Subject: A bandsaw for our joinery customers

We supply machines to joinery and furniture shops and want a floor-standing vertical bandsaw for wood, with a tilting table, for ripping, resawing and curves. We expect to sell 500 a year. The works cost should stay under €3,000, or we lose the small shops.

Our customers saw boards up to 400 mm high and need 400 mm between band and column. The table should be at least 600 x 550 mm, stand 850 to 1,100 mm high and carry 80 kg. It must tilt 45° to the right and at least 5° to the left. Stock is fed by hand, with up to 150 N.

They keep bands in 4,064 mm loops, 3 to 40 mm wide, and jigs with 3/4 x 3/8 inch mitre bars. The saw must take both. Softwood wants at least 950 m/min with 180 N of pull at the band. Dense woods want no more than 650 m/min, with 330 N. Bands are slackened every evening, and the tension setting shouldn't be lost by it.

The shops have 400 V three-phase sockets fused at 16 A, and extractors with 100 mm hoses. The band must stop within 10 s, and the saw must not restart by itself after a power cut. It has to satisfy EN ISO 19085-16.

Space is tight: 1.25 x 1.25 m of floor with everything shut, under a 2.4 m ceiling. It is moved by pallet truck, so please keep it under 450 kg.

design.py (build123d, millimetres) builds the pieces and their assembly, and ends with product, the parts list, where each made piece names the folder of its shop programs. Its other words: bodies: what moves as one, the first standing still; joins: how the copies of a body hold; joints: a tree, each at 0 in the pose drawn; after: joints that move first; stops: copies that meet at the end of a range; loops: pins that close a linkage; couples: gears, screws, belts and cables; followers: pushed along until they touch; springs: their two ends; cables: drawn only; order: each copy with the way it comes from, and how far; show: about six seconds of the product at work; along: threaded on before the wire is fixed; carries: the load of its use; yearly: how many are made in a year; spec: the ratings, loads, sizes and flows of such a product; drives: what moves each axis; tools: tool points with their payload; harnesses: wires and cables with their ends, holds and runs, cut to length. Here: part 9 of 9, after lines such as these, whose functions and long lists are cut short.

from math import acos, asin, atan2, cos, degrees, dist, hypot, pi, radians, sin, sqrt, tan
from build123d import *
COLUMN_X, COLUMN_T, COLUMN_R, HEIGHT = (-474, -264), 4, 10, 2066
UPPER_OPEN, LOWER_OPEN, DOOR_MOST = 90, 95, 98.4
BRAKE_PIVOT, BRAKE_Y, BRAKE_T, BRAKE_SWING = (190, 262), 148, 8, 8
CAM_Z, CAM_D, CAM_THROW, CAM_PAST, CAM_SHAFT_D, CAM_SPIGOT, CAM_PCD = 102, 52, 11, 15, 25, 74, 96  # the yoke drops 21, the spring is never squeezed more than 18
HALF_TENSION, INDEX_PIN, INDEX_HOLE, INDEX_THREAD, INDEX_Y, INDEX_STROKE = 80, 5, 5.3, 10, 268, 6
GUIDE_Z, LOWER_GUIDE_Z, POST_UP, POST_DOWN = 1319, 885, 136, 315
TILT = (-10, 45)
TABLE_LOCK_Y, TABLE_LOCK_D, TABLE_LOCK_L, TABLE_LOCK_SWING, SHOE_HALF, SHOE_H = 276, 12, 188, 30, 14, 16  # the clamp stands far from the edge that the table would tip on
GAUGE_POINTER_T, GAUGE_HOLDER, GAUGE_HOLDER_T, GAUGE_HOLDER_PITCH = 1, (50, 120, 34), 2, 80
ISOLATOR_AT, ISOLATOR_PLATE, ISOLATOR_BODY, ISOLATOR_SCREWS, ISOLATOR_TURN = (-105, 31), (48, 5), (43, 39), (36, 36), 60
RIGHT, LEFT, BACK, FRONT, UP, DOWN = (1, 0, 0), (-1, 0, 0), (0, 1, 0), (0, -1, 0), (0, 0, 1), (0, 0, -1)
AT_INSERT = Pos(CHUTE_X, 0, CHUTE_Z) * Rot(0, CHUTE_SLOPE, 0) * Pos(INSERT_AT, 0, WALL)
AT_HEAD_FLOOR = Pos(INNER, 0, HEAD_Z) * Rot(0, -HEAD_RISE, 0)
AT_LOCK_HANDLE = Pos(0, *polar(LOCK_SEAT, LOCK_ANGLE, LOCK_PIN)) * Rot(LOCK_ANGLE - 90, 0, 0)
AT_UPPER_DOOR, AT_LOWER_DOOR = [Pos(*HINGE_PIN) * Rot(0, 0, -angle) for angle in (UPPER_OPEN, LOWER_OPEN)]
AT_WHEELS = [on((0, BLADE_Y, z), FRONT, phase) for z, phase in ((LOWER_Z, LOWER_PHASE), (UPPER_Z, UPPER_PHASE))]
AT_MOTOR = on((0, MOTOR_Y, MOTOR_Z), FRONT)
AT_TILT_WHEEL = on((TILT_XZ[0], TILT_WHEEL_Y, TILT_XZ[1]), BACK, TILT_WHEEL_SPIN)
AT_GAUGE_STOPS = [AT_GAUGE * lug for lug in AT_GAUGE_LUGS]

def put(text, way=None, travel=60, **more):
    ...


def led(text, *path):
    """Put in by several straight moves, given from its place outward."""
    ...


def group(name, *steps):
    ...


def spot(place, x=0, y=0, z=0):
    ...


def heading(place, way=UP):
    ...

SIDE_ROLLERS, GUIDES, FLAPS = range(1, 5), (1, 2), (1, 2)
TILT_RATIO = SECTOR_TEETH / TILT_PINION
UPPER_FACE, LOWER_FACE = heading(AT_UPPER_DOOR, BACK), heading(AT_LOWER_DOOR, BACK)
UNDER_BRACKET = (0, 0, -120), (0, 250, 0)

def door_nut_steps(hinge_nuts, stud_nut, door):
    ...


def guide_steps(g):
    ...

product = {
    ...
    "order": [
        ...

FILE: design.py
        put("Isolator body", BACK, 80), put("Isolator plate", LEFT), put("Isolator screw-1..4", LEFT), put("Isolator knob", LEFT), put("Cable gland", DOWN, 20), put("Gland nut", UP, 30),
        group("lid", put("Junction lid"), put("Mains inlet", BACK), put("Mains inlet screw-1..4", BACK), put("Mains inlet nut-1..4", FRONT), put("Earth stud", BACK), put("Earth stud washer", FRONT), put("Earth nut", FRONT)),
        put("@lid", BACK), put("Lid screw-1..4", BACK), put("Panel gasket", FRONT), put("@controls", FRONT), put("Switch plate screw-1..4", FRONT),
        group("hatch", put("Hatch cover"), put("Earth stud-3", BACK), put("Earth stud washer-3", FRONT), put("Earth nut-3", FRONT)), put("Hatch gasket", BACK), put("@hatch", BACK), put("Box screw-9..16", BACK),

        group("guard", put("Blade guard"), put("Magnet arm", FRONT), put("Shutter pad", LEFT), put("Guard hinge fixed leaf, Guard hinge moving leaf", FRONT), put("Guard door", FRONT), put("Guard magnet", DOWN), put("Guard window", BACK, 20), put("Height rule", RIGHT)),
        put("Guard block", FRONT), led("@guard", (0, -2, 0), (0, 0, -360), (0, -120, 0)), led("Guard screw-1..2", (0, -40, 0), (0, 0, -140)), put("Height pointer", DOWN, 20), put("Height pointer screw", heading(AT_HEAD_FLOOR, DOWN), 20),
        put("Shutter roll, Shutter strip", FRONT, 120), put("Shutter pivot", FRONT, 120), put("Shutter screw-1..2", LEFT),
        group("upper guide", *guide_steps(1)), put("@upper guide", DOWN, 80), put("Guide head screw-1..2", DOWN, 100), put("Feed knob", BACK), put("Feed bracket", RIGHT), put("Feed bracket washer-1..2", RIGHT), put("Feed bracket screw-1..2", RIGHT),
        group("guide bracket", put("Lower guide bracket"), put("Guide apron", DOWN), put("Guide lug", UP)), put("@guide bracket", RIGHT, 100), put("Guide rack", UP), put("Guide rack screw-1..2", UP),
        put("Guide pinion", LEFT), put("Guide knob", RIGHT), put("Knob set screw", UP, 20), put("Guide lock lever", RIGHT), group("lower guide", *guide_steps(2)), put("@lower guide", UP), put("Guide head screw-3..4", UP, 100),
        *[led(name, Vector(heading(AT_INSERT)) * 20, (-25, 0, 25), (0, -120, 0)) for name in ("Dust insert", "Insert clamp", "Insert screw-1..2")],
        put("Blade", in_place="wound"),  # the endless band is slipped on from the front, through the slits

        put("Tilt bush", BACK), led("Tilt pinion", (0, -100, 0), *UNDER_BRACKET), put("Tilt idler", UP, 80), led("Idler screw", (0, -40, 0), *UNDER_BRACKET), put("Trunnion seat", UP), put("Seat screw-1..4", UP), put("Trunnion", UP), put("Trunnion shoe", UP, 120),
        led("Table lock lever", (0, 0, -80), (-160, 0, 0), (0, 200, 0)),
        led("@port 2", (0, 10, 0), *UNDER_BRACKET), put("Port screw-3..4", BACK, 80),
        put("Stop nut", UP), put("Stop bolt", UP),
        group("table", put("Table"), put("Tilt sector", DOWN), put("Sector screw-1..3", FRONT, 25), put("Tilt scale", BACK)),
        led("@table", (0, 0, 40), (0, 420, 0)), led("Trunnion screw-1..4", (0, 0, -40), (400, 0, 0)), led("Throat insert", (0, 0, 10), (0, 60, 0)), put("Levelling screw-1..4", UP, 20), put("Slit pin", FRONT), put("Lanyard screw", DOWN),
        *[step for k, side in zip(FLAPS, (1, -1)) for step in (
            group(f"shield {k}", put(f"Table shield-{k}"), put(f"Flap hinge fixed leaf-{k}, Flap hinge moving leaf-{k}", DOWN, 80), put(f"Shield flap-{k}", DOWN, 80)),
            led(f"@shield {k}", (0, 0, -11), (side * 60, 0, 0), (0, 0, -30), (0, -340, 0)))],
        *[led(f"Shield screw-{2 * k - 1}..{2 * k}", (0, 0, -70), (0, -340, 0)) for k in FLAPS], put("Lower guard", FRONT, 100), put("Lower guard screw-1..2", UP, 30),
        put("Strut bracket", DOWN), put("Strut bracket screw-1..2", DOWN), led("Gas strut rod, Gas strut tube", (0, 20, 0), (0, 0, -10), (-60, 0, 0), (0, 200, 0)), put("Strut pivot-1..2", BACK, 30),
        put("Track roller stud, Track roller ring", BACK), *[led(name, (0, -14, 0), (0, 0, -25), (-200, 0, 0)) for name in ("Track lock washer", "Track nut")],
        put("Tilt pointer", BACK), led("Tilt pointer screw", (0, 0, 20), (0, 60, 0)), put("Tilt spacer", BACK), put("Tilt handwheel", BACK), put("Handwheel set screw-3", heading(AT_TILT_WHEEL, RIGHT), 20), put("Small grip-2", BACK),
        put("Front rail", FRONT), put("Front rail washer-1..3", FRONT), put("Front rail screw-1..3", FRONT), put("Rear rail", BACK), put("Rear rail screw-1..3", BACK),
        put("Fence tube", UP), put("Tube screw-1..3", DOWN, 30), put("Wear strip-1", FRONT), led("Wear strip-2", (0, 4, 0), (0, 0, 60)), put("Fence rule", UP), put("Tube plug-1", LEFT), put("Tube plug-2", RIGHT),
        group("fence", put("Fence body"), put("Fence end", FRONT), put("Fence riser", DOWN), put("Fence carriage", DOWN), put("Fence cheek-1..2", FRONT), put("Foot nut", DOWN), put("Fence foot", DOWN), put("Fence plug", BACK),
              put("Glide screw-1..2", UP), put("Fence set screw-1..2", BACK), put("Lock shoe", DOWN, 140), put("Shoe bolt", LEFT), put("Shoe nut", RIGHT), put("Lock cam", FRONT), put("Cam wave washer", FRONT), put("Cam bolt", LEFT), put("Cam nut", RIGHT),
              put("Lock handle", heading(AT_LOCK_HANDLE)), put("Cam stop pin", RIGHT), put("Cursor plate", UP), put("Cursor washer-1..2", UP), put("Cursor screw-1..2", UP), put("Cursor lens", DOWN), put("Lens screw-1..2", UP),
              group("clamp bar", put("Clamp bar"), put("Clamp screw-1..2", RIGHT, 80)), put("@clamp bar", RIGHT, 80), put("Fence face", BACK, 780), put("Fence knob-1..2", LEFT),
              put("Resaw post", LEFT), put("Resaw knob", LEFT, 80)),
        put("@fence", UP, 100),
        group("mitre head", put("Mitre head"), put("Mitre scale", BACK), *[put(f"Mitre stop {name}-{k}", heading(place), 25) for k, place in enumerate(AT_GAUGE_STOPS, 1) for name in ("screw", "nut")]),

        group("mitre gauge", put("Mitre bar"), put("Mitre disc", FRONT), put("Mitre disc screw", FRONT), put("@mitre head", BACK), *[put(f"Mitre {name}", BACK) for name in ("pivot", "washer", "handle", "block")],
              put("Mitre pin", UP), put("Mitre drag screw", BACK), put("Mitre pointer", BACK), put("Mitre block screw-1..2", BACK)),
        put("Mitre holder", BACK), put("Mitre holder screw-1..2", BACK), put("@mitre gauge", UP, GAUGE_HOLDER[1] + 20),

        group("upper door", put("Upper door"), put("Upper door rim", UP, 600), put("Upper door lip", UPPER_FACE), put("Upper door sill", DOWN),
              led("Door window", *[heading(AT_UPPER_DOOR, move) for move in ((10, 5, 0), (0, 60, 0))]), put("Window screw-1..4", UPPER_FACE),
              put("Badge", heading(AT_UPPER_DOOR, FRONT)), put("Badge washer-1..2", UPPER_FACE), put("Badge screw-1..2", UPPER_FACE), put("Latch stud-1", heading(AT_UPPER_DOOR, RIGHT)),
              put("Upper hinge fixed leaf, Upper hinge moving leaf", UPPER_FACE), put("Upper door screw-1..4", UPPER_FACE), *door_nut_steps("Upper door nut-1..4", "Stud nut-1", AT_UPPER_DOOR),
              put("Door key-1", UPPER_FACE), put("Door key screw-1..2", UPPER_FACE)),
        group("lower door", put("Lower door"), put("Door baffle", LOWER_FACE), put("Door chute", LOWER_FACE), put("Door chute lip", LOWER_FACE), put("Lower door end-1", DOWN), put("Lower door end-2", UP),
              put("Latch stud-2", heading(AT_LOWER_DOOR, RIGHT)), put("Lower hinge fixed leaf, Lower hinge moving leaf", LOWER_FACE), put("Lower door screw-1..5", LOWER_FACE), *door_nut_steps("Lower door nut-1..5", "Stud nut-2", AT_LOWER_DOOR),
              put("Door key-2", LOWER_FACE), put("Door key screw-3..4", LOWER_FACE)),
        put("@upper door", FRONT), put("@lower door", FRONT, 200), put("Hinge screw-1..9", FRONT, 12),
        put("Latch wave washer-1..2", RIGHT), put("Latch knob-1..2", RIGHT), put("Latch screw-1..2", RIGHT), led("Latch nut-1..2", (-28, 0, 0), (0, -60, 0)),
    ],
    "show": [
        {"move": {"index": INDEX_STROKE}, "seconds": 0.2},
        {"move": {"release": 180}, "seconds": 0.4},
        {"move": {"release": 0}, "seconds": 0.4},
        {"move": {"index": 0, "tension": 720, "motor": 360}, "seconds": 0.8},
        {"move": {"upper door": UPPER_OPEN, "lower door": LOWER_OPEN, "post lock": 180, "fence lock": 60, "table lock": TABLE_LOCK_SWING}, "seconds": 0.9},
        {"move": {"upper latch": 90, "lower latch": 90, "post wheel": 7200, "fence": 100}, "seconds": 1},
        {"move": {"fence lock": 0, "post lock": 0, "tilt wheel": 20 * TILT_RATIO, "isolator": ISOLATOR_TURN}, "seconds": 1},
        {"move": {"table lock": 0, "start": 4}, "seconds": 0.2},
        {"move": {"motor": 4320, "start": 0}, "seconds": 1.6, "steady": True},
        {"move": {"stop": 5, "brake": BRAKE_SWING}, "seconds": 0.4},
    ],
    "spec": {
        "grams": 379000,  # net; it holds no oil
        "size": [None, None, HEIGHT + 4], "volts": 400, "watts": 3750,
        "mates": [["Motor case-1", "IEC 112 B14 motor", spot(AT_MOTOR), list(FRONT)], ["Motor pulley-1", "keyed hub 28"], ["Lower axle-1", "shaft seat 6206"], ["Wheel-1", "housing seat 6206"], ["Switch pod-1", "22 hole"]],
        "loads": [{"on": "Upper axle-1", "newtons": 7000, "way": list(DOWN), "at": spot(AT_WHEELS[1])}, {"on": "Lower axle-1", "newtons": 7000, "way": list(UP), "at": spot(AT_WHEELS[0])}, {"joint": "brake", "newtons": 400}],
        "work": [{"drive": "post wheel", "by": "hand", "out": "post", "travel": POST_UP + POST_DOWN, "newtons": 80},
                 {"drive": "tilt wheel", "by": "hand", "out": "table", "travel": TILT[1] - TILT[0], "newtons": 110000},
                 {"drive": "release", "by": "arm", "out": "yoke", "travel": 2 * CAM_THROW, "newtons": 3700}],
    },
}
